**Kick-off: restaurant serving robot**

A rental firm wants a serving robot in the shape of a waitress. It follows tape on the floor, takes two trays of food to a table that staff have keyed in, speaks, waits until a guest sends it off, and drives home. It goes out by the week, so it lives in and out of vans. Guests lean on it, chairs hit it, and a faulty unit has to be earning again the same day.

What they need:

- 150 robots a year, at a factory cost of €4,000 each. All tooling together may cost €25,000.
- It carries their stock trays, 400 x 300 x 48 mm and 450 x 300 x 20 mm, with 5 kg on each, between 650 and 1,150 mm above the floor.
- With both trays full, 200 N on a tray's front corner must neither tip it nor bend it for good.
- At most 600 mm wide, 800 mm long and 1,700 mm high, to roll upright into their vans. At most 65 kg empty.
- It turns round in a 1,200 mm aisle.
- At least 0.5 m/s on level tiled floors with lips of up to 3 mm.
- 24 V to suit their chargers, about 100 W running, five hours to a charge.
- From full speed it stops within 500 mm, even with crashed software or a dead battery.
- Their sites already have magnetic tape, 30 to 50 mm wide and 1.2 mm thick, and 125 kHz floor tags.
- Soup and mop water must wipe off and stay out.
- One fitter replaces a failed wheel drive in 30 minutes. Two people can part the figure from its base for stairs.

We are a sheet-metal and machining shop. We have no laminating room and only one painter, so plan the outside of the figure around that.

## Design

**Food out in front**

The trays decide this machine. They are 300 deep and must stand clear of a dressed body, so their middle lies 292 ahead of the body's centre and their front edge 442 ahead. I started from a budget of 50 kg, but the pieces add up to nearer 57, and I size with that. Loaded, the centre of mass lies (57 x 21 + 10 x 292) / 67 = 61 mm ahead of the middle and about 500 up. The worst load is 200 N on a front corner on top of that.

The aisle settles the base. A steered front wheel, with a fixed axle 160 behind the centre, swings the lower tray's rounded front corner at a radius of √(568² + 191²) + 34 = 633 mm. On tape down the middle of the aisle there are only 600 to each side. Two driven wheels on the centre line turn the robot about its own middle. The same corner then runs at 485, a circle of 970 mm.

Two wheels need casters, and six wheels on tile need springs. If I spring the drive wheels, the rigid points become the casters. Inside the plinth these stand only 93 and 104 off the centre line, against 170 for the drive wheels. With the mass 500 up, the sideways tipping angle falls from about 19 degrees to 11, before the springs help. So the drives are bolted rigidly to the chassis and all four casters are sprung.

Each front caster carries about 150 N loaded. Its spring (3 mm wire, six coils, about 19.5 N/mm) is fitted 9 mm short, which gives 176 N. The robot therefore stands level on a flat floor, and the spring yields at a lip or when somebody leans on a tray. Four acetal skids hang 6 mm over the floor at the front, and the foremost two land at a nod of 1.6 degrees. Counting the skids alone, a load on the tray's front edge tips the robot at 657 N x 132 / 262 = 331 N. But the front casters stand 62 behind the skids, and at that nod their springs push up with 512 N. So the drive wheels already lift at (657 x 132 - 512 x 62) / 262 = 210 N, and from there it goes over. A corner is no better.

More ballast would help, but the 10 mm steel chassis already weighs about 8 kg. Doubling it would overrun the 65 kg. Instead the 6.3 kg battery sits 128 behind the axle, against the trays.

**Getting over a tile**

A 50 mm front caster meeting a 3 mm lip needs 300 N x 11.9 / 22 = 162 N of push for the pair. The loaded drive wheels carry 340 N, which grips with about 200 N at a friction of 0.6. A 40 mm caster would need 186 N and leave next to nothing, so the small ones go only at the lightly loaded tail.

Each wheel has a 60 W brushless motor standing upright on a 36:1 right-angle gearhead: 0.19 N m x 36 x 0.75 = 5.1 N m. On a 150 mm wheel, the pair pushes with 137 N rated and 267 N at peak, so a lip is climbed on peak torque. At 3,000 rpm the robot runs at 0.65 m/s. The wheel doesn't hang on the gearhead. Its 15 mm axle runs in two 6002 bearings, and with the empty robot's 220 N on the wheel the worse one sees 220 x 45.5 / 18 = 556 N, well inside its static rating of nearly 3 kN.

For stopping I consider spring-applied brakes, but a dead robot would then block the aisle until someone released them. Relays whose contacts close when power goes put 10 ohms a phase across each motor instead. This needs no software and no battery, and the robot can still be wheeled away. The price is that nothing holds it on a slope. A hung controller would still hold the relays in, so a watchdog chip on the main board drops them 0.1 s after the program's last pulse.

**Carrying the rack without the costume**

Motorised arms would add drives and cost and carry no extra food, so the arms are fixed. A bracket from the column through the apron would be shorter, but it pierces the shell exactly where soup runs. The arms reach the trays anyway, so the steel goes inside them: a 20 x 3 tube from shoulder to palm, welded to a milled bar that slides into a crossbar on the central column.

If one arm takes the whole corner load, the tube sees 200 N x 466 mm plus half the 167 N of food, trays and rack x 316 mm, or 120 N m. Over 597 mm³ that is about 200 MPa. S235 would leave little in hand, so tube and bar are S355. The 30 x 30 x 2 column sees 146 N m forward and 45 N m sideways, together about 100 MPa, and S235 does there.

The rack is mainly 2 mm stainless sheet, laser-cut and folded. One U makes both sides and the lower shelf, and a frame above it stands on the steel in the hands. Bent-up tabs keep the trays from sliding when the robot brakes.

**A figure for 150 a year**

Injection tools for shells the size of a skirt would swallow the tooling money, and we can't laminate. The large shells are therefore ABS sheet, vacuum-formed in hollow tools as halves and painted. Skirt, torso and arms are bonded over backing strips, and the back of the head is screwed on. They thin to between 2.5 and 3.1 mm, and the food load bypasses them. Chairs don't: they meet the skirt 32 before the plinth, so it is to be impact-tested before release. Hands, shoulders and the screen's bezel are printed in nylon, since they are small and sculpted. The hem block is the one moulded piece: six a robot makes 900 a year from a small two-part tool. Whether one painter keeps up with the sixteen painted pieces of the figure's outside, 2,400 a year, besides the painted steel, must be worked out.

Below the skirt a rolled steel plinth takes the kicks. Its front panel is aluminium, so that no steel sheet stands close in front of the guide sensor, which hangs about 25 over the floor.

**Leads, assembly, and getting it back on hire**

The switchgear and motor drivers stand on a middle deck. The main and voice boards lie on the top deck, just inside a 216 x 470 opening at the back. The battery is lifted by 80 and slides out there too. Its socket then passes 5 mm under the middle deck's screws, so the pack gets its capacity from depth, at 166 x 157 x 175, and not from height. One 24-pole connector on the column joins the figure's loom to the base. Each arm has its own lead, which ends in a sealed M8 connector on the forearm.

We build the base first: casters, skids, pillars, plinth, decks and drives. Then come the column, skirt, torso, arms, head and rack. To part the figure from its base, a fitter opens the hatch, pulls the plugs of loom, speaker and charging lead, and takes out six plinth screws and four foot screws. A whole drive comes out downward after two screws and two plugs.

**Against the brief**

- Size: met, at 528 wide, 709 long and 1,500 high with the wig. Rolling into the vans is missed on a ramp, at whose foot the drive wheels lift; a tail lift needs the rental firm's word.
- Mass: met on paper at about 57 kg; to be weighed.
- Turning: met, 970 mm.
- Trays: met. Both stock sizes fit, with the lower one's underside at 737 and the upper one's rim at 1,030.
- Corner load, tipping: missed. By estimate 210 N lifts the drive wheels, and 5% over the 200 N is no margin.
- Corner load, bending: met by calculation in arm tube and column. The shoulder joint, three M6 screws against 120 N m, has yet to be calculated; the welds and the rack's sheet are to be tested.
- Speed: met, 0.65 m/s.
- Lips of 3 mm: to be tested. 162 N of push against 200 N of grip is thin on a greasy floor; slipping there calls for larger front casters.
- Supply: the pack has 24 V, but the rental firm must confirm that its chargers suit LiFePO4 cells and the GX16 socket. The 100 W is to be measured. Cells of 20 Ah would hold 512 Wh, or 5.1 hours when new, and miss five hours as they age. So the eight cells at 3.2 V have 25 Ah and hold 640 Wh. At 80% of that the robot still runs 5.1 hours, but only if the draw measures no more than 100 W.
- Stopping: with the power gone, I estimate 0.27 m loaded; to be tested. After a crash the watchdog's 0.1 s comes on top: 0.27 + 0.65 x 0.1 = 0.34 m. That is to be proven by hanging the controller at full speed.
- Tape and tags: the guide sensor and the 125 kHz reader suit them; to be tested on site.
- Keying in, speech and send-off: screen, speaker and touch keys are drawn; the software is still needed.
- Splashes: to be tested. The hatch laps its opening, the torso's cuff laps the skirt, the eyes are closed, and so are the hands on top. The apron alone would let soup through the speaker's holes, so a waterproof membrane is stuck over them from inside; it may cost loudness. The boards inside are bare, though, so a leak would reach them: they need coating. Mop water enters under the plinth and through the scanner's window, so the drives need shields and the sensors sealed housings. Wiping off is missed on apron, scarf and wig, which soak: they must be of wipeable material.
- Drive change in 30 minutes: missed for now. The base must be propped up by about 220 mm first, and one fitter can't do that without a stand. Other same-day repairs still need times and spares worked out.
- Parting the figure: not shown. It must rise about 400 to clear the top deck, and its weight for two people is to be worked out.
- Cost and tooling: not costed; parts and all tools, eleven of them for the shells, must be quoted before release. Fixed arms, formed shells, and bought trays, casters and gearmotors serve them.

Some weak spots remain. With full trays, a push of roughly 50 N from behind at shoulder height can tip the robot, by estimate. From the side about 657 x 170 / 1,170 = 95 N does it, so the drive wheels must stand wider too. A hollow of 5 mm between the casters can strand it, so the tail springs need more travel, and a hard start rocks it back on them, so the controller must limit its acceleration. The stop button is on the back only, out of reach of a guest in front.

The model that follows doesn't have these changes yet, and all five hold up its release:

1. Move the front casters and skids forward and apart, under the trays, and the drive wheels apart, on a larger chassis and plinth, and give the tail springs more travel. Work out how far for the corner load and for a leaning guest, with the scanner's view kept free.
2. Put a second stop button on the rack's front, in series with the first. That arm's lead needs more cores, and its four-pole connectors more poles. The button reaches 48 behind its panel and the key boxes are only 25 deep, so it also needs a sealed housing of its own.
3. Load it into vans by tail lift, strapped upright: at the foot of a ramp the drive wheels lift, so a brake on them wouldn't hold it. The rental firm must agree, and the step onto the platform must be tried.
4. Build a stand that lifts and locks the base for a drive change, and can't tip.
5. Coat the boards, shield the drives, seal the sensors, and choose an apron, scarf and wig that wipe clean.

design.py (build123d, millimetres) builds the pieces and their assembly, and ends with product, the parts list, where each made piece names the folder of its shop programs. Its other words: bodies: what moves as one, the first standing still; joins: how the copies of a body hold; joints: a tree, each at 0 in the pose drawn; stops: copies that meet at the end of a range; couples: gears, screws, belts and cables; rolls: how it runs on the floor; springs: their two ends; cables: drawn only; order: each copy with the way it comes from, and how far; show: about six seconds of the product at work; along: threaded on before the wire is fixed; carries: the load of its use; yearly: how many are made in a year; spec: the ratings, loads, sizes and flows of such a product; drives: what moves each axis; tools: tool points with their payload. Part 1 of 4:

FILE: design.py
"""Restaurant serving robot: a tape-guided two-wheel base under a waitress figure that holds a two-tier rack."""

import math
from bisect import bisect
from functools import cache
from itertools import accumulate

from build123d import *


# The robot faces -y, so +x is its left side.
LEFT, RIGHT, FRONT, BACK = 1, -1, 1, -1
SIDES = (LEFT, RIGHT)
CLEAR = {3: 3.4, 4: 4.5, 5: 5.5, 6: 6.6, 8: 9}  # clearance holes by screw size
CLINCH = {3: (4.2, 6.3, 1.5), 4: (5.4, 7.9, 2), 8: (10.5, 12.7, 5.5)}  # self-clinching nuts by size: hole, body diameter, body height
PITCH = {3: 0.5, 4: 0.7, 5: 0.8, 6: 1, 8: 1.25, 10: 1.5}
WASHERS, WASHER_T = {6: (12, 6.4), 8: (16, 8.4)}, 1.6  # ISO 7089 by screw size: outside, bore
SLEEVE_WASHER, WIDE_WASHERS = (10, 5.3, 1), {5: (15, 5.3, 1.2), 6: (18, 6.4, 1.6)}  # ISO 7089 M5, and DIN 9021 by screw size: outside, bore, thickness
EDGE = 0.5  # lead-in chamfer of turned pieces
EDGE_BREAK = 0.3  # of the cut edges that a hand meets, on sheet pieces too large for the tumbler: their blanks are brushed on both sides

# ---------------------------------------------------------------- figure
# Rows of an upright body: z, half width, depth in front, depth behind, fullness in front and behind (2 is an ellipse). Depths
SKIRT = [(91, 232, 232, 232, 2, 2), (104, 250, 250, 250, 2, 2), (119, 261, 261, 261, 2, 2), (143, 264, 264, 264, 2, 2), (190, 263, 262, 262, 2, 2),
         (265, 258, 255, 257, 2, 2), (340, 250, 245, 249, 2, 2), (415, 240, 232, 238, 2, 2), (487, 228, 216, 224, 2, 2), (560, 212, 197, 206, 2, 2),
         (640, 190, 166, 182, 2, 2), (715, 167, 134, 156, 2, 2), (790, 147, 111, 126, 2, 2), (828, 138, 103, 106, 2, 2), (850, 135, 100, 100, 2, 2),
         (880, 135, 100, 100, 2, 2), (905, 135, 100, 100, 2, 2)]
TORSO = [(845, 140.8, 105.3, 105.3, 2, 2), (868, 140.8, 105.3, 105.3, 2, 2), (886, 140.8, 105.3, 105.3, 2, 2), (902, 146, 112, 111, 2, 2), (916, 145, 110, 108, 2.1, 2.1),
         (934, 142, 106, 102, 2.2, 2.3), (975, 146, 111, 102, 2.6, 2.7), (1020, 153, 125, 105, 3, 3), (1060, 159, 137, 107, 3.4, 3.2),
         (1095, 159, 137, 108, 3.4, 3.2), (1130, 154, 121, 107, 2.9, 3.2), (1165, 150, 95, 103, 2.2, 3.2), (1195, 147, 78, 93, 2.3, 3),
         (1217, 144, 65, 78, 2.4, 2.8), (1229, 128, 57, 64, 2.4, 2.6), (1233, 95, 53, 56, 2.2, 2.2), (1236, 62, 50, 51, 2, 2), (1243, 48, 47, 47, 2, 2),
         (1254, 47, 47, 47, 2, 2), (1268, 47, 47, 47, 2, 2)]
HEAD = [(1225, 45, 45, 45, 2, 2), (1255, 45, 45, 45, 2, 2), (1267, 45, 45, 45, 2, 2), (1275, 50, 68, 50, 2, 2), (1286, 61, 87, 59, 2.1, 2),
        (1301, 75, 98, 73, 2.2, 2), (1320, 85, 103, 87, 2.4, 2.1), (1342, 91, 105, 96, 2.6, 2.2), (1386, 94, 106, 102, 2.6, 2.2),
        (1425, 92, 102, 98, 2.6, 2.2), (1450, 82, 91, 86, 2.5, 2.2), (1470, 63, 69, 66, 2.3, 2.1), (1483, 36, 39, 38, 2.1, 2), (1487, 16, 17, 17, 2, 2),
        (1488, 3, 3, 3, 2, 2)]
# Rows of an arm in its middle plane: front or upper edge (y, z), rear or lower edge (y, z), thickness outward and inward, fullness of each side.
ARM = [(22, 1223, 26, 1223, 2, 2, 2, 2), (10, 1222, 38, 1222, 13, 12, 2, 2), (-6, 1215, 54, 1215, 28, 26, 2.1, 2.1), (-20, 1198, 68, 1198, 40, 37, 2.2, 2.3),
       (-28, 1170, 76, 1170, 44, 40, 2.3, 2.6), (-26, 1120, 75, 1120, 42, 37, 2.3, 2.5), (-22, 1050, 72, 1050, 39, 34, 2.3, 2.3),
       (-17, 980, 70, 975, 37, 34, 2.3, 2.3), (-15, 942, 70, 905, 39, 35, 2.3, 2.3), (-19, 924, 62, 848, 41, 34, 2.4, 2.4),
       (-29, 915, 25, 821, 40, 33, 2.5, 2.5), (-46, 914, -25, 824, 38, 33, 2.5, 2.5), (-84, 923, -89, 845, 35, 32, 2.3, 2.3),
       (-143, 942, -148, 876, 30, 29, 2.2, 2.2), (-202, 962, -204, 908, 27, 27, 2.3, 2.3), (-235, 971, -235, 924, 26, 26, 2.6, 2.6),
       (-255, 973, -255, 931, 26, 26, 2.7, 2.7), (-272, 973, -272, 935, 26, 26, 2.7, 2.7)]
# Rows of a hand, from the wrist: y, half width, height over and depth under the axis of the palm tube, fullness.
HAND = [(-255, 25.4, 19, 23, 2.7), (-275, 26, 19.5, 17.5, 3.6), (-297, 27, 19.5, 15.2, 5), (-325, 27, 19.5, 15.2, 5), (-352, 26, 19.5, 15, 5), (-376, 25, 19.5, 7, 4),
        (-397, 24, 19, 1.5, 4), (-407, 21, 17.5, -1.5, 3), (-411, 14, 14.5, -4.5, 2.4), (-412, 4, 11, -8, 2)]
FINGER_W, FINGER_ROOT, FINGER_GROOVE = 12.5, -354, 2.2
HAND_SPIGOT, HAND_ROOM, FINGER_ROOM = 10, (44, 22, 7), (38, 14, 5, 9.5, -392)  # rooms: width, height, corner; the fingers' also its middle and end
SKIRT_WALL, TORSO_WALL, ARM_WALL, HEAD_WALL = 3.1, 3, 2.6, 2.5  # what the sheets thin to; where shells nest they have 2 of room a side
SEAM = 0.08  # half the glue line between two halves
# A backing strip is bonded half its width into one half of a shell; the other half slides over the tongue that it leaves, and is bonded to it
STRIP_GLUE, STRIP_T, STRIP_INSET = 0.18, 2.5, 6.5  # glue line, thickness of the skirt's strips, depth of a printed strip's back under the outside
SKIRT_STRIP, TORSO_STRIP = (40, 88, 846, 9.5), (30, 906, 62)  # the skirt's: width, ends along its slope, slope; the torso's: width, lower end, x at the neck
ARM_STRIP_W, ARM_STRIP_Z, ARM_STRIP_TOP = 20, 978, 1219  # and where the upper arm's strip meets the two below, and the flat under the crown
PAST = 6  # how far a half's surface runs on past its parting
DRAFT = 0.6  # how far a formed half leans in next to its parting
HEM_Z, COLLAR_Z, CUFF_Z, NECK_Z, NECK_GAP = 104, 890, 860, 1246, 2.5  # the skirt runs from hem to collar, the torso from cuff to neck
RELIEF = [(0, 272), (15, 283), (29, 313), (40, 350), (54, 418), (62, 475), (66, 560), (66, 660), (62, 750), (48, 803), (24, 822), (0, 826)]  # raised skirt panel: angle, z
RELIEF_H, RELIEF_RAMP = 4, 16
HEM_ANGLES, HEM_SCREW_R, HEM_BLOCK, HEM_BLOCK_OUT, HEM_BLOCK_WALL = (35, 90, 145, 215, 270, 325), 220, (32, 53, 24), 16, 2.5
HEM_CLIP_W, HEM_CLIP_T, HEM_CLIP_FOOT, HEM_CLIP_DROP, HEM_CLIP_TOE = 16, 1.5, 7, 20, (3, 9)  # its toe leans in, and leads it into the plinth
PLINTH_SCREW_Z, PLINTH_HOLE, RING_NOTCH = 92, 5, 22  # the front screws' heads show under the hem
SPEAKER_Z, GRILLE_PITCH, GRILLE_D = 605, 9, 3
GRILLE = [(2, 3), (1, 2, 3, 4), (0, 1, 2, 3, 4), (0, 1, 2, 3, 4), (0, 1, 2, 3), (0, 1, 2), (0, 1), (0,)]  # a heart: the columns drilled in each row
SPEAKER_SCREW, SPEAKER_SEAT = 38, 18  # 4-inch frame
MEMBRANE_D, MEMBRANE_T = 94, 0.3  # covers the whole grille, inside the speaker ring
HATCH_Z, HATCH_W, HATCH_H, HATCH_R, HATCH_LAP, HATCH_WALL = 390, 216, 470, 24, 22, 3.2  # at the back: battery, switchgear, boards and loom connector stand behind it
HATCH_SCREW_X, HATCH_SCREW_Z = (HATCH_W + HATCH_LAP) / 2, [HATCH_Z + h for h in (-195, -65, 65, 195)]
SOCKET_ANGLE, SOCKET_Z, SOCKET_D = 140, 200, 16  # GX16 charging socket
# The torso is screwed to the skeleton at two heights: by its cuff to three steel spacers, which are tightened against the waist spider and pass the skirt's collar
# with 3 of room all round, and by a bracket in its back to the top of the column. Wide washers keep the ABS under 15 MPa at 1.5 N m (M6) and 1 N m (M5)
WAIST_Z, WAIST_ANGLES, COLLAR_HOLE, CUFF_HOLE = 874, (-55, 55, 180), 22, 7
SPACER_AF, SPACER_BODY, SPACER_STUD = 14, 20, 9  # and how far its M6 stud goes into each piece
BRACKET_W, BRACKET_T, BRACKET_RIB, BRACKET_SKIN, BRACKET_Z, BRACKET_HOLE = 42, 6, 4, (90, 7), (1154, 1186, 1222), 6.5  # SKIN: width, depth; Z: foot, skin, top
SCREEN_Z, SCREEN_Y, SCREEN_CUT, SCREEN_FACE, SCREEN_SCREWS = 1128, 122, (172, 108), (196, 132), (91, 59)  # 7-inch panel
SWITCH_Z, SWITCH_ANGLE, SWITCH_HOLE = 1022, 20, 22.5  # IEC 60947-5-1 22 mm panel holes
SHOULDER, ARM_LEAN, ARM_TOE = Vector(196, 24, 1170), 3.5, 5.5  # elbows lean out, hands toe in
SHOULDER_HOLE, SHOULDER_GAP = 38, 1.5
SHOULDER_LIP_R = 0.8  # both rims of a shoulder end in a round lip, in place of a feather edge
SHOULDER_BLEND = [(46.5, 120), (45, 150), (48.5, 186)]  # an arc from the torso into the arm's crown: radius, x
WRIST_Y, WRIST_SOCKET_Y, WRIST_SOCKET_HOLE = HAND[0][0], -170, 8.3
DRAIN, DRAIN_D = (-7, 12, 822), 6  # at the lowest point of each elbow, beside the seam
VISOR_Z, VISOR_BACK, VISOR_T, VISOR_LIFT = (1339, 1445), -18, 1.5, 1.6
EYE_X, EYE_Z, EYE, PUPIL, PUPIL_RISE = 45, 1386, (50, 66, 20), (15, 30), 5  # EYE: width, height, radius at the ends
PUPIL_FLOOR, EYE_WALL, EYE_GLUE = 94, 1.5, 0.15  # how far ahead of the neck the pupil's pocket ends, its wall, the glue line
MOUTH_Y, MOUTH_Z, MOUTH_R = -106.5, 1310, 8  # the axis of a level groove: it leaves a dent 48 x 12, and 2.7 deep
EYE_BOARD_Y, EYE_BOARD, EYE_BOARD_R, EYE_BOARD_SCREWS = -64, (144, 80), 20, (EYE_X, 35)
LUG_Z, LUG_ANGLE, LUG, LUG_X, LUG_PLAY = 1400, 97, (40, 16), 80, 0.18  # the lugs that hold the back of the head, under the wig
NECK_SCREW_Z, NECK_ANGLES, NECK_FLANGE_D, NECK_PAD, NECK_PLAY = 1256, (0, 120, 240), 76, 24, 0.15  # the neck lies on three pads of the flange

# ---------------------------------------------------------------- costume
# Wig, scarf and apron are bought clothes, drawn in the drape that they take when worn.
WIG = [(1237, 99, 104, 108, 2.3, 2.2), (1275, 111, 110, 118, 2.3, 2.2), (1331, 119, 113, 123, 2.4, 2.2), (1388, 117, 114, 121, 2.5, 2.2),
       (1425, 108, 110, 112, 2.5, 2.2), (1463, 86, 90, 90, 2.3, 2.1), (1481, 63, 66, 66, 2.1, 2), (1494, 36, 38, 38, 2, 2), (1499, 14, 15, 15, 2, 2),
       (1500, 4, 4, 4, 2, 2)]
WIG_LOCKS, WIG_RIPPLE = 50, 0.009
FACE_OPENING = [(78, 1225), (87, 1290), (93, 1345), (92, 1425), (80, 1445), (30, 1448), (12, 1442), (2, 1424), (-6, 1431), (-14, 1417), (-21, 1427), (-30, 1417),
                (-37, 1428), (-46, 1418), (-53, 1428), (-62, 1416), (-69, 1426), (-78, 1412), (-84, 1422), (-91, 1405), (-92, 1345), (-86, 1290), (-78, 1225)]
# Rings of the scarf, from its hem up: radius and z in front, at the sides and behind.
SCARF = [(60, 1160, 50, 1160, 40, 1160), (80, 1170, 68, 1213, 52, 1212), (95, 1179, 80, 1234, 65, 1233), (90, 1195, 76, 1241, 62, 1240), (88, 1210, 73, 1247, 63, 1246),
         (73, 1227, 61, 1253, 57, 1252), (73, 1242, 64, 1259, 60, 1258), (64, 1257, 60, 1265, 57, 1265), (57, 1269, 54, 1269, 52, 1269), (38, 1272, 38, 1267, 38, 1267)]
KNOT, KNOT_H, SCARF_FULL = (-22, 1222), 13, 0.2  # SCARF_FULL: how far its fold spreads on the chest
APRON = [(455, 239, 229, 229, 2, 2), (487, 233, 222, 222, 2, 2), (560, 217, 203, 203, 2, 2), (640, 195, 173, 173, 2, 2), (715, 174, 143, 143, 2, 2),
         (790, 159, 125, 125, 2, 2), (850, 153, 119, 119, 2.1, 2), (900, 151, 117, 117, 2.1, 2), (930, 148, 112, 112, 2.2, 2)]
APRON_HEM, APRON_WAIST, BIB_TOP, BIB_BACK, TIE_W = 472, 985, 1160, -62, 26
ARMHOLE = [(117, BIB_TOP), (137, 1140), (150, 1114), (165, 1070)]
BOW_Y, BOW_KNOT, BOW_LOOP, BOW_END = 104, (20, 14), (52, 14), (30, 95)  # knot and loops: length, depth; free ends: spread, drop
CLOTH, CLOTH_LIFT, FOLD_H = 1, 1.2, 6  # thickness, height of its outside over the shell, height of the drape's folds
APRON_SEAM, BIB_SEAM, SEAM_H = 10, 8, 0.8  # widths of the stitched hems, and how far they stand proud
STRAP_W, STRAP = 22, [(106, -77), (92, -61), (78, -35), (72, 0), (66, 31), (43, 57), (0, 66)]  # the neck strap's path, seen from above

# ---------------------------------------------------------------- rack
TRAY_Y, TRAY_T, TRAY_RIM, TRAY_DRAFT, TRAY_CORNER, TRAY_FOOT_R, TRAY_LIP_R = -292, 0.8, 7, 6, 34, 7, 3.5
BEAD_R, BEAD_CURL = 2.5, 300  # the rim is rolled under, through so many degrees
UPPER_TRAY, UPPER_Z = (400, 300, 48), 982  # stock catering trays: size over the rim, and the height of the underside
LOWER_TRAY, LOWER_Z = (450, 300, 20), 737
LINER, LINER_T = (364, 256, 32), 1.5
RACK_T, RACK_R, RACK_LEAN, RACK_HALF, RACK_TOP = 2, 4, 4, 231, 1029  # sheet, inside radius, lean of the sides, half width at the shelf
HANGER_W, HANGER_Z, HANGER_DEPTH, TRIM_T = 90, (775, 945), 22, 1.5
STOP_W, STOP_H, STOP_X = 24, 13, 168  # tabs that keep the trays from sliding
RUNNER_X, RUNNER_W, RUNNER_BLEND = 171, 52, 25  # the strips of the upper frame that lie on the hands
KEY_BOX_Z, KEY_BOX_H, KEY_BOX_DEPTH, KEY_SCREW, KEY_WINDOW, PROBE_DEPTH = 987, 83, 25, 32, 50, 11
KEY_SPACER_D, KEY_SPACER_L = 10, KEY_BOX_DEPTH - TRIM_T
PAD, PALM, PALM_Y, PALM_GAP = (20, 220, 6), 25, (-260, -350), 7.5  # PALM_GAP: between palm tube and pad
PALM_BOLTS, PALM_HOLE, PALM_ACCESS = (-302, -336), 7, 13  # the screws' heads show under the hand
PALM_SPACER_D, PALM_SPACER_HOLE = 12, 12.3

# ---------------------------------------------------------------- base: the plinth shows
PLINTH_R, PLINTH_T, PLINTH_Z = 232, 1.5, 19
PLINTH_GAP, PANEL_ANGLE, PANEL_SCREW_ANGLE, PANEL_SCREW_Z, PANEL_TOP = 22.4, 28, 24.3, (38, 80), 100  # half angles from the front
WINDOW_Z, WINDOW_H, WINDOW_ANGLE, PORT_Z, PORT_H, PORT_ANGLE = 80, 29, 18.2, 32, 13, 3
RING_T, RING_R, RING_POSTS, RING_SPACER_D = 3, (226, 249), (180, 122), 14
# The two drive wheels are the only rigid points; all four casters are sprung. With 10 kg on the trays the drive wheels carry 170 N each, and at least 110 N with
# one caster on a 3 mm lip; starting over a 3 mm edge takes 165 N of their 200 N of grip. Four skids under the plinth's rim land at a nod of 1.6 degrees:
CHASSIS_Z, CHASSIS_T, CHASSIS_R, CHASSIS_NOSE, NOSE_W = 64, 10, 228, -196, 94  # the nose is a notch for the sensors
SKID_ANGLES, SKID_R, SKID_D, SKID_SOLE, SKID_Z, SKID_TAP = (-50, -16, 16, 50), 216, 25, 8, 6, 22  # SKID_Z: over the floor
DRIVE_WINDOW = [(48, -38), (108, -38), (108, -80), (240, -80)]  # half of the notch through which a whole drive drops out, about the axle
FLOOR = CHASSIS_Z + CHASSIS_T  # the top of the chassis plate
MID_Z, MID_T, TOP_Z, TOP_T, DECK_RIM = 348, 2, 470, 6, 14  # DECK_RIM: beyond the pillars
TOP_WINDOW, TOP_WINDOW_AT, SHELF_W, SHELF_Y = (60, 150), (112, -37), 228, 174  # the top deck runs on toward the hatch as a shelf for the boards
DECK = MID_Z + MID_T  # the top of the middle deck
PILLARS, PILLAR_AF, PILLAR_TAP = (144, 140), 14, 18
FRONT_CASTERS, TAIL_CASTERS = [(s * 93, -162) for s in SIDES], [(s * 104, 160) for s in SIDES]
CASTER, TAIL_CASTER = (50, 20, 16, CHASSIS_Z, 20), (40, 16, 13, 51, 15)  # wheel diameter and width, trail, height, radius of the ball race
CASTER_PLATE, CASTER_STEM, TAIL_STEM = 2.5, (10, 15), (8, 12)  # stems: thread, length
BATTERY, BATTERY_Y, BATTERY_PLUG_Y, BELT_X, BELT_W, BATTERY_LIFT = (166, 157, 175), 128, 100, 27, 20, 80  # lifted so far, it slides out through the hatch
BATTERY_PLAY, BATTERY_PADS, PAD_D, PAD_T = 3, (60, 54), 20, 3  # on each side: a pack may be 4 over size
HOLDER_FLOOR, HOLDER_WALL, HOLDER_FLARE, HOLDER_SIDE, HOLDER_END_W, HOLDER_SCREWS = (150, 138), 22, 12, (40, -28), 24, (40, 20)  # HOLDER_SIDE: width, y
CLIP_W, CLIP_LEG, CLIP_T, CLIP_HOLE = 20, 22, 2, 14
BATTERY_Z = FLOOR + CLIP_T + PAD_T
GUARD_X, GUARD_W, GUARD_T, GUARD_R, GUARD_RISE, GUARD_FOOT, GUARD_SCREW = 171, 44, 1.5, 85, 82, 19, 13
SCANNER_BACK, SCANNER_Z, SCANNER_SCREWS, SCANNER_FOOT = -165, 95, (17, 115), (14, -149)
SONAR, SONAR_D, GUIDE_Z, GUIDE_W, GUIDE_SCREW, SENSOR_CLIP_X, SENSOR_T = (68, 85), 20, 34, 90, 36, 40, 2
TAG_Y, TAG_SCREW = -114, 22

# ---------------------------------------------------------------- drive. Lengths along the axle are measured from the robot's middle.
WHEEL_D, WHEEL_W, TRACK, RATIO = 150, 40, 340, 36
AXLE_Y, AXLE_Z, AXLE_D = 0, WHEEL_D / 2, 15
HUB = (TRACK / 2 - WHEEL_W / 2, 182)
GEARHEAD, GEARHEAD_HALF, GEAR_BOLTS = (57, 117), 31, 20.5
MOTOR_X, MOTOR_FOOT, MOTOR_L, ENCODER_L = sum(GEARHEAD) / 2, 47, 88, 20
MOUNT_T, MOUNT_R, MOUNT_HUB_R, MOUNT_BORE, MOUNT_EAR = 6, 8, 38, 40, 24  # plate, bend radius, hub, its bore, height of the web's ends over the axle
MOUNT_X = GEARHEAD[1] + MOUNT_T / 2
MOUNT_FOOT_Y, MOUNT_FOOT_W, MOUNT_FOOT_X, MOUNT_SCREW_X, MOUNT_DOWEL_X = 60, 32, 61, 74, 96
DOWEL_D, DOWEL_L, DOWEL_HOLE = 6, 14, 6.1
BEARING_D, BEARING_W, BEARINGS, BEARING_SPACER = 32, 9, (120, 138), (20, 15.25)  # 6002-2RS
SEAT_R, JOURNAL_R = (BEARING_D - 0.02) / 2, (AXLE_D + 0.012) / 2  # N7 and m5
AXLE_GROOVE = (14.3, BEARINGS[0] - 1.1, 1.1)  # DIN 471: diameter, start, width. Its ring holds the axle; the gearhead floats on the key
SPACER_L, SPACER_EDGE = BEARINGS[1] - BEARINGS[0] - BEARING_W, 0.3
HOUSING_FLANGE_D, HOUSING_FLANGE_T, HOUSING_D = 70, 7, 42
KEY_W, KEY_L, KEYWAY_DEPTH, KEYS = 5, 25, 3, (92, 167)  # DIN 6885 A
AXLE_TAP, END_WASHER_T = 17, 2
# A tail caster screws into a plunger, which its spring holds down against the end washer: 8 N as fitted, 29 N on the buffer.
# It gives 10, so that the drive wheels keep the floor at the foot of a 3 degree slope, in a hollow of 4, and with both front casters on a 5 mm step.
PLUNGER_D, PLUNGER_L, ROD_D, PLUNGER_PLAY, PLUNGER_TAPS = 18, 30, 10, 0.25, (15, 17)
SLEEVE_D, SLEEVE_TOP, SLEEVE_FLANGE_D, SLEEVE_FLANGE_T, SLEEVE_SCREW_R = 28, 6, 64, 4, 26
SLEEVE_SPIGOT_D, SLEEVE_SPIGOT_L, SLEEVE_RECESS_D, SLEEVE_RECESS = 38, 8, 32, 5  # the buffer and the caster's head rise into the recess
SPRING_D, SPRING_WIRE, SPRING_L, SPRING_FREE, SPRING_COILS = 16, 1.4, 32, 36, 6
BUFFER_D, BUFFER_L = 28, 4
PLUNGER_Z, SLEEVE_Z = TAIL_CASTER[3], CHASSIS_Z - SLEEVE_FLANGE_T
SPRING_Z = PLUNGER_Z + PLUNGER_L
ROD_Z = SPRING_Z + SPRING_L + SLEEVE_TOP
TRAVEL = SLEEVE_Z + SLEEVE_RECESS - PLUNGER_Z - BUFFER_L
# A front caster has a stouter strut of the same kind, whose sleeve stands on the chassis: 180 N as fitted, 20 N a millimetre, 280 N on the buffer.
STRUT_D, STRUT_L, STRUT_ROD_D, STRUT_TAP = 24, 30, 14, 18
STRUT_SLEEVE_D, STRUT_FLANGE_D, STRUT_FLANGE_T, STRUT_SCREW_R, STRUT_HOLE, STRUT_SPIGOT = 36, 66, 8, 27, 44, 3
STRUT_SPRING_D, STRUT_WIRE, STRUT_SPRING_L, STRUT_FREE, STRUT_COILS = 22, 3, 36, 45, 6
STRUT_BUFFER_D, STRUT_BUFFER_L = 38, 2
STRUT_Z = CASTER[3]
STRUT_SPRING_Z = STRUT_Z + STRUT_L
STRUT_TOP = STRUT_SPRING_Z + STRUT_SPRING_L + SLEEVE_TOP
STRUT_TRAVEL = FLOOR - STRUT_SPIGOT - STRUT_Z - STRUT_BUFFER_L

# ---------------------------------------------------------------- skeleton of the figure
COLUMN, COLUMN_WALL, BOX_R, FOOT, FOOT_T, FOOT_BOLTS = 30, 2, 4, 104, 10, 40  # square tubes are EN 10219-2, with corners of twice the wall
COLUMN_Y = SHOULDER.Y - 0.5  # the shoulder bars are drawn against the crossbar's rear wall
CROSSBAR, CROSSBAR_L, SHOULDER_BOLTS = 25, 240, (32, 54, 76)
CHEEK, CHEEK_T, CHEEK_FOOT, CHEEK_PLAY = 42, 4, (22, 46), 0.1  # the foot's width, and how far it lies under the crossbar's axis
SHOULDER_BAR, SHOULDER_BAR_X, TANG_EDGE, TANG_LEAD = 20, (20, 211), 2.5, 2  # the tang's corners clear the crossbar's inside radii
BAR_NECK, BAR_HEAD, BAR_HEAD_X = 24, 30, 176  # widths: the neck stops against the crossbar's end, the head leaves 5 of land for the weld
TUBE_SOCKET, TUBE_SOCKET_Z, PLUG_WELD_D = 20.25, 6, 14  # the socket ends so far above the bar's axis
NECK_TUBE_D, SPIDER_T, SPIDER_W, SPIDER_TIP, RADIAL_TAP, STOP_PIN = 20, 12, 16, 20, 11, (5, 40)
BACK_PAD, BACK_PAD_T, BACK_PAD_Z, BACK_SCREW_X = (COLUMN + CHEEK_T, 30), 6, 1168, 8
BACK_PAD_Y = COLUMN_Y + CHEEK / 2 + BACK_PAD_T  # the face that the torso's bracket is screwed to
TUBE_D, TUBE_WALL, TUBE_R, TUBE_ELBOW_Z, TUBE_WRIST_Y, TUBE_END_Y = 20, 3, 45, 848, -238, -292
LINK_Z, LINK, LINK_DEPTH = 1075, (9, 16, 22), 9  # the arms' leads plug into the loom on the column, behind the screen
TRUNK_Z, TRUNK, TRUNK_LUG, TRUNK_SCREWS = 602, (14, 56, 26), (2.5, 14, 22), (6, 16)  # the whole loom plugs into the base here, on the column's foot end, facing the hatch

# ---------------------------------------------------------------- electrics
# Drivers, converter, brake board and switchgear stand on the middle deck; main board and voice board lie open on the top deck's shelf, just inside the hatch.
DRIVER_X, DRIVER, DRIVER_SCREW = 125, (60, 100, 30), 45
MAIN_AT, MAIN_BOARD, MAIN_SCREWS = (-40, 126), (130, 90), (60, 40)
VOICE_AT, VOICE_BOARD, VOICE_SCREWS = (70, 146), (70, 50), (30, 20)
BRAKE_AT, BRAKE_BOARD, BRAKE_SCREWS = (28, -8), (100, 80), (45, 35)
CONVERTER_AT, CONVERTER, CONVERTER_SCREW = (-58, 2), (46, 74, 24), 32
BOARD_T, BOARD_R, STANDOFF_D, STANDOFF_L = 1.6, 2, 4.2, 12
RAIL_Y, RAIL_L, RAIL_SCREW = 135, 170, 76  # EN 60715 top-hat rail 35 x 7.5
FUSE_X, BREAKER_X, RELAY_X, TERMINAL_X, GEAR_DEPTH, GEAR_SHOULDER = -50, -24, 6, 44, 76, 46
BUSHING_D, MID_BUSHINGS, TOP_BUSHINGS = 24, [(88, -72), (-88, -72), (40, -130), (-40, -130), (0, 60)], [(s * 104, 62) for s in SIDES]
MAIN_PLUGS = {"right sonar": (-42.5, -37), "guide": (-25.5, -37), "tag": (-8.5, -37), "voice": (8.5, -37), "scanner": (25.5, -37), "left sonar": (42.5, -37),
              "supply": (-42.5, 37), "right rack": (-25.5, 37), "eyes": (-8.5, 37), "screen": (8.5, 37), "left rack": (25.5, 37), "relay": (42.5, 37),
              "left driver": (57, 11), "left encoder": (57, -11), "right driver": (-57, 11), "right encoder": (-57, -11)}
VOICE_PLUGS, EYE_PLUG = {"link": (-8, -18), "speaker": (14, -18)}, (0, -22)
BRAKE_PLUGS = {"left": (26, -33), "right": (-26, -33), "coil": (0, 33)}

SUB, KEEP = Mode.SUBTRACT, Mode.INTERSECT
UPRIGHT = Plane.XZ


# ---------------------------------------------------------------- features used throughout
def block(x0, x1, y0, y1, z0, z1, mode=Mode.ADD):
    """A box between two corners."""
    with Locations(((x0 + x1) / 2, (y0 + y1) / 2, (z0 + z1) / 2)):
        return Box(abs(x1 - x0), abs(y1 - y0), abs(z1 - z0), mode=mode)


def rod(d, start, end, mode=Mode.ADD):
    """A cylinder between two points."""
    add(Solid.make_cylinder(d / 2, (Vector(end) - Vector(start)).length, Plane(start, z_dir=Vector(end) - Vector(start))), mode=mode)


def holes(d, places, depth=12, mode=SUB):
    """Holes along the z of each place, reaching depth to both sides of it."""
    with Locations(*places):
        Cylinder(d / 2, 2 * depth, mode=mode)


def turned(*profile, mode=Mode.ADD):
    """Revolves a closed (radius, z) outline about z."""
    with BuildSketch(Plane.XZ) as outline:
        Polygon(*profile, align=None)
    revolve(outline.sketch, Axis.Z, mode=mode)


def facing(point, way):
    """The place at a point whose z points that way."""
    return Plane(point, z_dir=way).location


def corners(x, y, centre=(0, 0)):
    return [(centre[0] + a * x, centre[1] + b * y) for b in (-1, 1) for a in SIDES]


def folded(points, thickness, radius, width, plane, mode=Mode.ADD):
    """A strip of sheet whose middle follows points in a plane, bent at that inside radius, width/2 to each side."""
    points = [Vector(p) for p in points]
    ways = [(b - a).normalized() for a, b in zip(points, points[1:])]
    aside = lambda way, s: Vector(-way.Y, way.X) * (s * thickness / 2)
    with BuildSketch(plane) as section:
        with BuildLine():
            for s in SIDES:
                here = points[0] + aside(ways[0], s)
                for corner, before, after in zip(points[1:], ways, ways[1:]):
                    back = (radius + thickness / 2) * math.tan(math.radians(before.get_angle(after)) / 2)
                    start, end = corner - before * back + aside(before, s), corner + after * back + aside(after, s)
                    Line(here, start)
                    here = TangentArc(start, end, tangent=before) @ 1
                Line(here, points[-1] + aside(ways[-1], s))
            for k in (0, -1):
                Line(*(points[k] + aside(ways[k], s) for s in SIDES))
        make_face()
    extrude(section.sketch, width / 2, both=True, mode=mode)


def break_edges(sheet, thickness, size):
    """Breaks the outline and the openings of a sheet piece on both sides; screw holes stay as they are, and so does the piece as cut, at a size of 0."""
    rims = sheet.faces().filter_by(lambda f: 2 * f.area / sum(e.length for e in f.edges()) < 1.1 * thickness)
    cut = rims.edges()
    if size:
        chamfer([e for f in sheet.faces() if f not in rims for w in f.wires() if w.length > 4 * CLEAR[8] for e in w.edges() if e in cut], size)


def prism(outline, plane, start, end, mode=Mode.ADD):
    """Extrudes a sketch laid on a plane, from start to end along its normal."""
    extrude(plane.offset(start) * outline, end - start, dir=plane.z_dir, mode=mode)


def rounded(width, height, radius, at=(0, 0)):
    with BuildSketch(mode=Mode.PRIVATE) as outline:
        with Locations(at):
            RectangleRounded(width, height, radius)
    return outline.sketch


def polygon(points, radius=0):
    with BuildSketch(mode=Mode.PRIVATE) as outline:
        Polygon(*points, align=None)
        if radius:
            fillet(outline.vertices(), radius)
    return outline.sketch


def mirrored(piece):
    with BuildPart() as other:
        add(piece)
        mirror(about=Plane.YZ, mode=Mode.REPLACE)
    return other.part


# ---------------------------------------------------------------- lofted skins
def eased(rows, step, sizes=6):
    """Rows at even steps on smooth curves through the given ones; the first columns are sizes."""
    gaps = [math.dist(a[:sizes], b[:sizes]) / math.sqrt(2) for a, b in zip(rows, rows[1:])]
    rates = [[(v - u) / h for u, v in zip(a, b)] for a, b, h in zip(rows, rows[1:], gaps)]
    slopes = [rates[0], *([2 * p * q / (p + q) if p * q > 0 else 0 for p, q in zip(a, b)] for a, b in zip(rates, rates[1:])), rates[-1]]
    run, out = [0, *accumulate(gaps)], []
    count = round(run[-1] / step)
    for i in range(count + 1):
        k = min(bisect(run, i * run[-1] / count), len(gaps)) - 1
        h, t = gaps[k], (i * run[-1] / count - run[k]) / gaps[k]
        out.append([(1 + 2 * t) * (1 - t) ** 2 * a + t * (1 - t) ** 2 * h * p + t * t * (3 - 2 * t) * b + t * t * (t - 1) * h * q
                    for a, b, p, q in zip(rows[k], rows[k + 1], slopes[k], slopes[k + 1])])
    return [out[0], *([(u + 4 * v + w) / 6 for u, v, w in zip(a, b, c)] for a, b, c in zip(out, out[1:], out[2:])), out[-1]]


def upright(rows, step):
    """Rows of an upright body as chords across its parting, the plane y = 0."""
    return eased([(-a, z, a, z, front, back, m, n) for z, a, front, back, m, n in rows], step)


def spot(row, side, turn, at, lean=0):
    """The point of a row's half section, turn radians from its crest; lean gives draft next to the parting."""
    u0, v0, u1, v1 = row[:4]
    high, power = row[4 + (side < 0)], row[6 + (side < 0)]
    reach = (abs(math.sin(turn)) ** power + abs(math.cos(turn)) ** power) ** (-1 / power)
    across, up = reach * math.sin(turn), reach * math.cos(turn) * high
    across *= 1 - lean * (1 - math.exp(-up / 15)) / max(math.hypot(u1 - u0, v1 - v0) / 2, 20)
    return at.origin + at.x_dir * ((u0 + u1 + across * (u1 - u0)) / 2) + at.y_dir * ((v0 + v1 + across * (v1 - v0)) / 2) + at.z_dir * (side * up)


def net(rows, side, at=UPRIGHT, lean=0, steps=24):
    """Points on one half of a body, evenly spaced along each row and running on past the parting."""
    out = []
    for row in rows:
        fine = [spot(row, side, math.pi * (k / 96 - 0.5), at, lean) for k in range(97)]
        flare = (fine[-1] - fine[0]).normalized() * (PAST * lean / 15)
        fine = [fine[0] - at.z_dir * (side * PAST) - flare, *fine, fine[-1] - at.z_dir * (side * PAST) + flare]
        run = [0, *accumulate((b - a).length for a, b in zip(fine, fine[1:]))]
        marks = [(min(bisect(run, s), len(run) - 1) - 1, s) for s in (run[-1] * k / steps for k in range(steps + 1))]
        out.append([fine[i] + (fine[i + 1] - fine[i]) * ((s - run[i]) / (run[i + 1] - run[i])) for i, s in marks])
    return out


def grown(points, by):
    """A net moved outward along its normals (inward if by is negative); its first and last rows stay flat."""
    last, wide, out = len(points) - 1, len(points[0]) - 1, []
    normal = lambda i, j: (points[i][min(j + 1, wide)] - points[i][max(j - 1, 0)]).cross(points[min(i + 1, last)][j] - points[max(i - 1, 0)][j]).normalized()
    middle = points[last // 2]
    by *= math.copysign(1, normal(last // 2, wide // 2).dot(middle[wide // 2] - (middle[0] + middle[-1]) / 2))
    for i, row in enumerate(points):
        moves = [normal(i, j) * by for j in range(wide + 1)]
        if i in (0, last):
            axis = (row[-1] - row[0]).cross(row[wide // 2] - row[0]).normalized()
            moves = [m - axis * (m - moves[wide // 2]).dot(axis) for m in moves]
        out.append([p + m for p, m in zip(row, moves)])
    return out


def lofted(points, by=0):
    """The solid under a net, grown by so much."""
    rows = grown(points, by) if by else points
    return Solid.make_loft([Wire([Edge.make_spline(r, parameters=list(range(len(r)))), Edge.make_line(r[-1], r[0])]) for r in rows])


def ringed(rings, ruled=False):
    """The solid through closed rings of points."""
    return Solid.make_loft([Wire([Edge.make_spline(r, periodic=True, parameters=list(range(len(r) + 1)))]) for r in rings], ruled)


def row_at(rows, z):
    k = min(max(bisect([r[1] for r in rows], z), 1), len(rows) - 1)
    t = (z - rows[k - 1][1]) / (rows[k][1] - rows[k - 1][1])
    return [a + (b - a) * t for a, b in zip(rows[k - 1], rows[k])]


def around(row, angle, lean=0):
    """The point of an upright body's row, angle degrees from its front toward +x."""
    angle = (angle + 90) % 360 - 90
    return spot(row, FRONT, math.radians(angle), UPRIGHT, lean) if angle <= 90 else spot(row, BACK, math.radians(180 - angle), UPRIGHT, lean)


def on(rows, angle, z, lift=0, lean=0):
    """The place on an upright body at an angle and a height, lifted off it by so much; its z points outward."""
    point = lambda a, h: around(row_at(rows, h), a, lean)
    across = (point(angle + 1, z) - point(angle - 1, z)).normalized()
    normal = across.cross(point(angle, z + 2) - point(angle, z - 2)).normalized()
    return Plane(point(angle, z) + normal * lift, x_dir=across, z_dir=normal).location


def crown(x, y):
    """The point of the torso's top over a place of the plan."""
    low, high = 1100, NECK_Z
    while high - low > 0.001:
        row = row_at(TORSO_ROWS, (low + high) / 2)
        inside = abs(x / row[2]) ** row[6 + (y > 0)] + abs(y / row[4 + (y > 0)]) ** row[6 + (y > 0)] < 1
        low, high = (row[1], high) if inside else (low, row[1])
    return Vector(x, y, low)


SKIRT_ROWS, TORSO_ROWS, HEAD_ROWS, ARM_ROWS = upright(SKIRT, 13), upright(TORSO, 9), upright(HEAD, 6.5), eased(ARM, 9)


@cache
def skirt_body(side, by=0):
    return lofted(net(SKIRT_ROWS, side), by)


@cache
def torso_body(side, by=0):
    return lofted(net(TORSO_ROWS, side, lean=DRAFT, steps=30), by)


@cache
def bust(by, low):
    """The torso above a height as one solid, for what is fitted against both halves."""
    return ringed(grown([[around(r, a, DRAFT) for a in range(180, 540, 3)] for r in TORSO_ROWS if r[1] > low], by))


@cache
def head_body(side, by=0):
    return lofted(net(HEAD_ROWS, side, lean=DRAFT), by)


@cache
def arm_body(side, by=0):
    """The left arm's outer (1) or inner (-1) half, in the arm's own frame."""
    return lofted(net(ARM_ROWS, side, Plane.YZ, DRAFT, 16), by)


def hand_body():
    """A flat left hand, with a groove between each two fingers; toward the wrist it twists to the forearm's lean."""
    def point(row, turn):
        y, half, over, under, power = row
        reach = (abs(math.sin(turn)) ** power + abs(math.cos(turn)) ** power) ** (-1 / power)
        x, z = half * reach * math.sin(turn), (over - under + (over + under) * reach * math.cos(turn)) / 2
        fade = min(max((FINGER_ROOT - y) / 20, 0), 1) * min(max((over - 6 - z) / 14, 0), 1) * (abs(x) < 1.5 * FINGER_W)
        twist = ARM_LEAN * max(1 - (WRIST_Y - y) / 40, 0) ** 2
        return (Rot(0, -twist, 0) * Pos(x, y, z + FINGER_GROOVE * fade * math.cos(math.pi * x / FINGER_W) ** 2)).position
    return ringed([[point(row, math.pi * k / 32) for k in range(64)] for row in eased(HAND, 5, 4)])


def wrist_body(by):
    """The end of the left forearm as one solid."""
    ring = lambda row: [spot(row, side, side * math.pi * (k / 24 - 0.5), Plane.YZ, DRAFT) for side in SIDES for k in range(24)]
    return ringed(grown([ring(r) for r in ARM_ROWS if r[0] < WRIST_Y + 4 * HAND_SPIGOT], by))


@cache
def skirt_seam_body(by):
    """The skirt as one solid that is alike in front and behind, for what is fitted against both halves."""
    rows = [[*r[:4], min(r[4:6]), min(r[4:6]), *r[6:]] for r in SKIRT_ROWS]
    return ringed(grown([[around(r, a) for a in range(180, 540, 6)] for r in rows], by))


def inset_line(points, by, step=11):
    """Points at even steps along a curve through the given ones, moved so far to its left."""
    curve = Edge.make_spline([(*p, 0) for p in points])
    shares = [k / round(curve.length / step) for k in range(round(curve.length / step) + 1)]
    return [tuple(curve @ t + Vector(0, 0, by).cross(curve % t))[:2] for t in shares]


def closed_curve(points, *beyond):
    """The face between a smooth curve and straight lines through some points beyond its ends."""
    with BuildSketch(mode=Mode.PRIVATE) as outline:
        with BuildLine():
            Spline(*points)
            Polyline(points[-1], *beyond, points[0])
        make_face()
    return outline.sketch


@cache
def front_body(by=0):
    """The skirt's front half with its raised panel."""
    edge = Edge.make_spline([(a, z / 4, 0) for a, z in RELIEF + [(-a, z) for a, z in RELIEF[-2:0:-1]]], periodic=True)
    places = [Plane(on(SKIRT_ROWS, p.X, 4 * p.Y)) for p in (edge @ (k / 80) for k in range(80))]
    inward = [p.z_dir.cross(places[(k + 1) % 80].origin - places[k - 1].origin).normalized() for k, p in enumerate(places)]
    ramp = math.radians(RELIEF_RAMP)
    foot, top = ([p.origin + p.z_dir * (h + by) + i * (h / math.tan(ramp) - by * math.tan(ramp / 2)) for p, i in zip(places, inward)] for h in (-2, RELIEF_H + 2))
    fence = ringed([[Vector(0.7 * p.X, -20, p.Z) for p in foot], foot, top, [Vector(p.X, -300, p.Z) for p in top]], ruled=True)
    return skirt_body(FRONT, by) + (skirt_body(FRONT, RELIEF_H + by) & fence)


# ---------------------------------------------------------------- places
def arm_place(side):
    return Pos(side * SHOULDER.X, SHOULDER.Y, SHOULDER.Z) * Rot(0, 0, -side * ARM_TOE) * Rot(0, -side * ARM_LEAN, 0) * Pos(0, -SHOULDER.Y, -SHOULDER.Z)


PALM_Z = UPPER_Z - RACK_T - PAD[2] - PALM_GAP - PALM / 2
PALM_DROP = (PALM - TUBE_D) / 2 - COLUMN_WALL  # the palm tube hangs on the arm tube's end
TUBE_END_Z = SHOULDER.Z - (SHOULDER.Z - PALM_Z - PALM_DROP) / math.cos(math.radians(ARM_LEAN))


def hand_place(side):
    """Level, on the axis of the palm tube."""
    return Pos((arm_place(side) * Pos(0, 0, TUBE_END_Z)).position) * Rot(0, 0, -side * ARM_TOE) * Pos(0, 0, -PALM_DROP)


def rack_x(z):
    """The outside of the cradle at a height."""
    return RACK_HALF - (z - LOWER_Z + RACK_T) * math.tan(math.radians(RACK_LEAN))


def rack_place(side, z):
    """On the outside of the cradle; z points outward and x forward."""
    lean = math.radians(RACK_LEAN)
    return Plane((side * rack_x(z), TRAY_Y, z), x_dir=(0, -1, 0), z_dir=(side * math.cos(lean), 0, math.sin(lean))).location


def axle_place(side):
    """z runs outward along the axle, x points up."""
    return Plane((0, AXLE_Y, AXLE_Z), x_dir=(0, 0, 1), z_dir=(side, 0, 0)).location


def wrist_place(side):
    """On the outside of a forearm, in the arm's own frame; z points outward and x up."""
    return Plane((side * WRIST_SOCKET_AT.X, WRIST_SOCKET_AT.Y, WRIST_SOCKET_AT.Z), x_dir=(0, 0, 1), z_dir=(side, -0.05, 0)).location


def radial(angle, radius, z):
    """On a circle about the upright axis, angle degrees from the front; z points outward."""
    return Rot(0, 0, angle) * Pos(0, -radius, z) * Rot(90, 0, 0)


FORWARD, REARWARD, UNDER = Rot(90, 0, 0), Rot(-90, 0, 0), Rot(180, 0, 0)
CUFF_GRIP, CUFF_SEAT = TORSO_WALL + 0.25, TORSO_WALL + 0.35  # from a spacer's flat face to the outside of the curved cuff, and to the washer on it
WAIST_HEADS = [on(TORSO_ROWS, a, WAIST_Z, lean=DRAFT) for a in WAIST_ANGLES]
WAIST_PLACES = [facing(p.position, (*tuple(Plane(p).z_dir)[:2], 0)) * Pos(0, 0, -CUFF_GRIP) for p in WAIST_HEADS]  # the spacers' faces
HATCH_PLACES = [on(SKIRT_ROWS, 180 - s * math.degrees(math.asin(HATCH_SCREW_X / row_at(SKIRT_ROWS, z)[2])), z) for z in HATCH_SCREW_Z for s in SIDES]
SOCKET_PLACE = on(SKIRT_ROWS, SOCKET_ANGLE, SOCKET_Z)
SPEAKER_PLACE = on(SKIRT_ROWS, 0, SPEAKER_Z, -SPEAKER_SEAT)
POWER_PLACE, STOP_PLACE = (on(TORSO_ROWS, 180 + a, SWITCH_Z, lean=DRAFT) for a in (SWITCH_ANGLE, -SWITCH_ANGLE))
SCREEN_PLACE = Pos(0, SCREEN_Y, SCREEN_Z) * REARWARD
EYE_BOARD_PLACE = Pos(0, EYE_BOARD_Y, EYE_Z) * FORWARD
GRILLE_PLACES = [Pos(on(SKIRT_ROWS, 0, SPEAKER_Z).position) * Pos(x * GRILLE_PITCH, 0, (3 - k) * GRILLE_PITCH) * FORWARD
                 for k, row in enumerate(GRILLE) for x in sorted({s * c for c in row for s in SIDES})]
SHOULDER_PLACES = [facing((s * row_at(TORSO_ROWS, SHOULDER.Z)[2], SHOULDER.Y, SHOULDER.Z), (s, 0, 0)) for s in SIDES]
ARM_HOLE_PLACE = facing((arm_place(LEFT).inverse() * Pos(SHOULDER) * Pos(-36, 0, 0)).position, (-1, 0, 0))
WRIST_SOCKET_AT = spot(min(ARM_ROWS, key=lambda r: abs(r[0] - WRIST_SOCKET_Y)), 1, 0, Plane.YZ)
DRAIN_PLACE = Pos(DRAIN) * UNDER
PANEL_PLACES = [radial(a, PLINTH_R, z) for z in PANEL_SCREW_Z for a in (PANEL_SCREW_ANGLE, -PANEL_SCREW_ANGLE)]
NECK_PLACES = [radial(a, math.hypot(*tuple(around(HEAD_ROWS[0], a, DRAFT))[:2]), NECK_SCREW_Z) for a in NECK_ANGLES]
LUG_PLACES = [on(HEAD_ROWS, s * LUG_ANGLE, LUG_Z, lean=DRAFT) for s in SIDES]
BACK_PLACES = [Pos(s * BACK_SCREW_X, BACK_PAD_Y + BRACKET_T, BACK_PAD_Z) * REARWARD for s in SIDES]
HEM_PLACES = [Rot(0, 0, a) * Pos(0, -HEM_SCREW_R, HEM_Z) for a in HEM_ANGLES]
PLINTH_PLACES = [radial(a, PLINTH_R, PLINTH_SCREW_Z) for a in HEM_ANGLES]
HEM_CLIP_R = PLINTH_R - PLINTH_T - 0.15  # its flat back meets the plinth with both edges
PAD_PLACES = [hand_place(s) * Pos(0, TRAY_Y, PALM / 2 + PALM_GAP) for s in SIDES]
PAD_HOLES = [(0, y - TRAY_Y) for y in PALM_BOLTS]
KEY_PLACES = [rack_place(s, KEY_BOX_Z) * Pos(0, v * KEY_SCREW, 0) for s in SIDES for v in SIDES]
SENSOR_CLIPS = [Pos(s * SENSOR_CLIP_X, CHASSIS_NOSE, FLOOR) for s in SIDES]
SKIDS = [tuple(radial(a, SKID_R, 0).position)[:2] for a in SKID_ANGLES]
STRUT_HOLES = [tuple(radial(a, STRUT_SCREW_R, 0).position)[:2] for a in (0, 120, 240)]
CASTER_SCREWS = [(x + u, y + v) for x, y in FRONT_CASTERS for u, v in STRUT_HOLES]
SLEEVE_HOLES = [tuple((Rot(0, 0, a) * Pos(0, SLEEVE_SCREW_R)).position)[:2] for a in (0, 120, 240)]
SLEEVE_SCREWS = [(x + u, y + v) for x, y in TAIL_CASTERS for u, v in SLEEVE_HOLES]
CLIP_SCREWS = [tuple((p * Pos(0, CLIP_HOLE, 0)).position)[:2] for p in SENSOR_CLIPS]
BATTERY_SCREWS = corners(*HOLDER_SCREWS, (0, BATTERY_Y))
GUARD_HOLES = [(s * GUARD_SCREW, 7 - GUARD_R - GUARD_FOOT) for s in SIDES]

GUARD_SCREWS = [(s * GUARD_X + x, AXLE_Y + y) for s in SIDES for x, y in GUARD_HOLES]
MOUNT_SCREWS, MOUNT_DOWELS = ([(s * x, AXLE_Y + way * MOUNT_FOOT_Y) for s in SIDES for way in SIDES] for x in (MOUNT_SCREW_X, MOUNT_DOWEL_X))
BRACKET_SCREWS = [(s * SCANNER_FOOT[0], SCANNER_FOOT[1]) for s in SIDES]
TAG_SCREWS = [(s * TAG_SCREW, TAG_Y) for s in SIDES]
GUIDE_SCREWS = [(s * GUIDE_SCREW, GUIDE_Z) for s in SIDES]
UNIT_SCREWS = [*corners(DRIVER_X, DRIVER_SCREW), *((CONVERTER_AT[0], CONVERTER_AT[1] + s * CONVERTER_SCREW) for s in SIDES)]
RAIL_SCREWS = [(s * RAIL_SCREW, RAIL_Y) for s in SIDES]
TOP_STANDOFFS, MID_STANDOFFS = corners(*MAIN_SCREWS, MAIN_AT) + corners(*VOICE_SCREWS, VOICE_AT), corners(*BRAKE_SCREWS, BRAKE_AT)
FOOT_SCREWS = corners(FOOT_BOLTS, FOOT_BOLTS, (0, COLUMN_Y))
# The chassis' tapped holes by thread size, and its plain ones by diameter.
CHASSIS_TAPS = {4: CLIP_SCREWS + GUARD_SCREWS + BRACKET_SCREWS + BATTERY_SCREWS + SLEEVE_SCREWS, 5: CASTER_SCREWS, 6: corners(*RING_POSTS), 8: MOUNT_SCREWS + SKIDS}
CHASSIS_HOLES = {CLEAR[4]: TAG_SCREWS, DOWEL_HOLE: MOUNT_DOWELS, CLEAR[8]: corners(*PILLARS)}
DECK_NUTS = UNIT_SCREWS + RAIL_SCREWS


# ---------------------------------------------------------------- skirt
def half_room(side, z0, z1):
    """Keeps what lies on one side of the parting, between two heights."""
    block(-300, 300, -side * SEAM, -side * 300, z0, z1, KEEP)


def make_skirt_front():
    with BuildPart() as shell:
        add(front_body())
        half_room(FRONT, HEM_Z + SEAM, COLLAR_Z)
        add(front_body(-SKIRT_WALL), mode=SUB)
        holes(GRILLE_D, GRILLE_PLACES, 20)
        holes(COLLAR_HOLE, WAIST_PLACES[:2])
    return shell.part


def make_skirt_back():
    with BuildPart() as shell:
        add(skirt_body(BACK))
        half_room(BACK, HEM_Z + SEAM, COLLAR_Z)
        add(skirt_body(BACK, -SKIRT_WALL), mode=SUB)
        prism(rounded(HATCH_W, HATCH_H, HATCH_R, (0, HATCH_Z)), UPRIGHT, -300, -100, SUB)
        holes(6, HATCH_PLACES)
        holes(SOCKET_D + 0.5, [SOCKET_PLACE])
        holes(COLLAR_HOLE, WAIST_PLACES[2:])
    return shell.part


def make_skirt_strip():
    width, low, high, slope = SKIRT_STRIP
    with BuildPart() as strip:
        add(skirt_seam_body(-SKIRT_WALL - STRIP_GLUE))
        prism(rounded(200, width, 1, (300, 0)), Plane.XY.rotated((0, -slope, 0)), low, high, KEEP)
        add(skirt_seam_body(-SKIRT_WALL - STRIP_GLUE - STRIP_T), mode=SUB)
    return strip.part


HATCH_OUTLINE = (HATCH_W + 2 * HATCH_LAP, HATCH_H + 2 * HATCH_LAP, HATCH_R + HATCH_LAP, (0, HATCH_Z))
HATCH_LIFT = HATCH_WALL + 0.2


def make_hatch():
    with BuildPart() as cover:
        add(skirt_body(BACK, HATCH_LIFT))
        prism(rounded(*HATCH_OUTLINE), UPRIGHT, -300, -100, KEEP)
        add(skirt_body(BACK, HATCH_LIFT - HATCH_WALL), mode=SUB)
        holes(CLEAR[4], HATCH_PLACES)
    return cover.part


def hem_cup(inset):
    """The outside of a hem block, or, set in by its wall, the pocket in it."""
    with BuildPart(mode=Mode.PRIVATE) as cup:
        extrude(Plane.XY.offset(inset) * rounded(HEM_BLOCK[0] - 2 * inset, HEM_BLOCK[1] - 2 * inset, 4.5 - inset, (0, -HEM_BLOCK_OUT)), HEM_BLOCK[2] - inset, taper=-1.5)
        add(HEM_PLACES[0].inverse() * skirt_body(FRONT, -SKIRT_WALL - 0.1 - inset), mode=KEEP)
    return cup.part


def make_hem_block():
    """A moulded cup, solvent-welded inside the hem; its boss takes the screw of a hem clip."""
    with BuildPart(mode=Mode.PRIVATE) as pocket:
        add(hem_cup(HEM_BLOCK_WALL))
        fillet([e for e in pocket.edges().filter_by(GeomType.BSPLINE) if 8 < e.center().Z < 20], 1.8)
        turned((0, 0), (4.5, 0), (4.2, 15), (0, 15), mode=SUB)
        fillet([e for e in pocket.edges() if e.bounding_box().max.Z < 8], 1.25)
    with BuildPart() as piece:
        add(hem_cup(0))
        add(pocket.part, mode=SUB)
        turned((0, 0), (1.6, 0), (1.8, 15), (0, 15), mode=SUB)
    return piece.part


def make_hem_clip():
    """Hangs under a hem block, through a notch in the skirt ring; a level screw through the plinth holds it. Drawn about the block's screw."""
    back, top = HEM_SCREW_R - HEM_CLIP_R + HEM_CLIP_T / 2, -HEM_CLIP_T / 2
    with BuildPart() as clip:
        folded([(HEM_CLIP_FOOT, top), (back, top), (back, -HEM_CLIP_DROP), (back + HEM_CLIP_TOE[0], -HEM_CLIP_DROP - HEM_CLIP_TOE[1])],
               HEM_CLIP_T, HEM_CLIP_T, HEM_CLIP_W, Plane.YZ)
        holes(PLINTH_HOLE, [(0, 0, 0)], 3)
        holes(CLINCH[4][0], [Pos(0, back, PLINTH_SCREW_Z - HEM_Z) * FORWARD], 2)
    return clip.part


def make_speaker_ring():
    """Bonded behind the grille."""
    with BuildPart() as ring:
        turned((48, 0), (60, 0), (60, 30), (48, 30))
        add(SPEAKER_PLACE.inverse() * skirt_body(FRONT, RELIEF_H - SKIRT_WALL - 0.1), mode=KEEP)
        holes(2.8, corners(SPEAKER_SCREW, SPEAKER_SCREW), 9.5)
    return ring.part


def make_speaker_membrane():
    """Stuck over the grille from inside, by its rim; keeps soup out and lets the sound through."""
    outside = RELIEF_H - SKIRT_WALL - 0.1
    with BuildPart() as film:
        rod(MEMBRANE_D, (0, 0, 0), (0, 0, 30))
        add(SPEAKER_PLACE.inverse() * skirt_body(FRONT, outside), mode=KEEP)
        add(SPEAKER_PLACE.inverse() * skirt_body(FRONT, outside - MEMBRANE_T), mode=SUB)
    return film.part


# ---------------------------------------------------------------- torso and arms
def torso_half(side):
    add(torso_body(side))
    half_room(side, CUFF_Z, NECK_Z)
    add(torso_body(side, -TORSO_WALL), mode=SUB)


def make_torso_front():
    with BuildPart() as shell:
        torso_half(FRONT)
        holes(CUFF_HOLE, WAIST_PLACES[:2])
    return shell.part


def make_torso_back():
    with BuildPart() as shell:
        torso_half(BACK)
        prism(rounded(*SCREEN_CUT, 6, (0, SCREEN_Z)), UPRIGHT, -150, -60, SUB)
        holes(SWITCH_HOLE, [POWER_PLACE, STOP_PLACE])
        holes(SHOULDER_HOLE, SHOULDER_PLACES, 14)
        holes(CUFF_HOLE, WAIST_PLACES[2:])
    return shell.part


@cache
def make_left_torso_strip():
    width, low, neck = TORSO_STRIP
    back = inset_line([r[2:4] for r in TORSO_ROWS if r[1] > low - 20 and r[2] > neck - 6], STRIP_INSET)
    with BuildPart() as strip:
        block(neck + 8, 200, -width / 2, width / 2, low, NECK_Z)
        add(bust(-TORSO_WALL - STRIP_GLUE, low - 30), mode=KEEP)
        prism(closed_curve(back, (0, back[-1][1]), (0, back[0][1])), UPRIGHT, -width, width, SUB)
        holes(SHOULDER_HOLE + 1, SHOULDER_PLACES[:1], 20)
    return strip.part


def make_right_torso_strip():
    return mirrored(make_left_torso_strip())


def make_torso_bracket():
    """Its skin is bonded inside the back, over the screen's opening; two ribs lead to a web, which is screwed to the back pad through that opening."""
    (foot, skin, top), half, web = BRACKET_Z, BRACKET_W / 2, BACK_PAD_Y + BRACKET_T
    inside = inset_line([(r[5], r[1]) for r in TORSO_ROWS if skin - 20 < r[1] < top + 10], BRACKET_SKIN[1])
    side = [(BACK_PAD_Y, foot + 3), (BACK_PAD_Y + 3, foot), (web, foot), (web + skin - foot, skin), (SCREEN_Y, skin), (SCREEN_Y, top), (BACK_PAD_Y, top)]
    with BuildPart(mode=Mode.PRIVATE) as channel:
        prism(polygon(side), Plane.YZ, -half, half)
        block(BRACKET_RIB - half, half - BRACKET_RIB, web, SCREEN_Y, foot, top, SUB)
    with BuildPart() as bracket:
        block(-BRACKET_SKIN[0] / 2, BRACKET_SKIN[0] / 2, web, SCREEN_Y, skin, top)
        prism(closed_curve(inside, (0, inside[-1][1]), (0, inside[0][1])), Plane.YZ, -BRACKET_SKIN[0], BRACKET_SKIN[0], SUB)
        add(channel.part)
        add(torso_body(BACK, -TORSO_WALL - STRIP_GLUE), mode=KEEP)
        holes(BRACKET_HOLE, BACK_PLACES, BRACKET_T + 1)
    return bracket.part


def make_screen_bezel():
    """Bonded to the back; gives the screen a flat seat."""
    with BuildPart() as bezel:
        prism(rounded(*SCREEN_FACE, 8), Plane.XY, -45, 0)
        prism(rounded(SCREEN_FACE[0] - 6, SCREEN_FACE[1] - 6, 5), Plane.XY, -45, -3, SUB)
        prism(rounded(SCREEN_CUT[0] + 1, SCREEN_CUT[1] + 1, 6), Plane.XY, -45, 0, SUB)
        holes(9, [(x, y, -7) for x, y in corners(*SCREEN_SCREWS)], 6, Mode.ADD)
        add(SCREEN_PLACE.inverse() * torso_body(BACK, 0.1), mode=SUB)
        holes(2.3, corners(*SCREEN_SCREWS), 11)
    return bezel.part
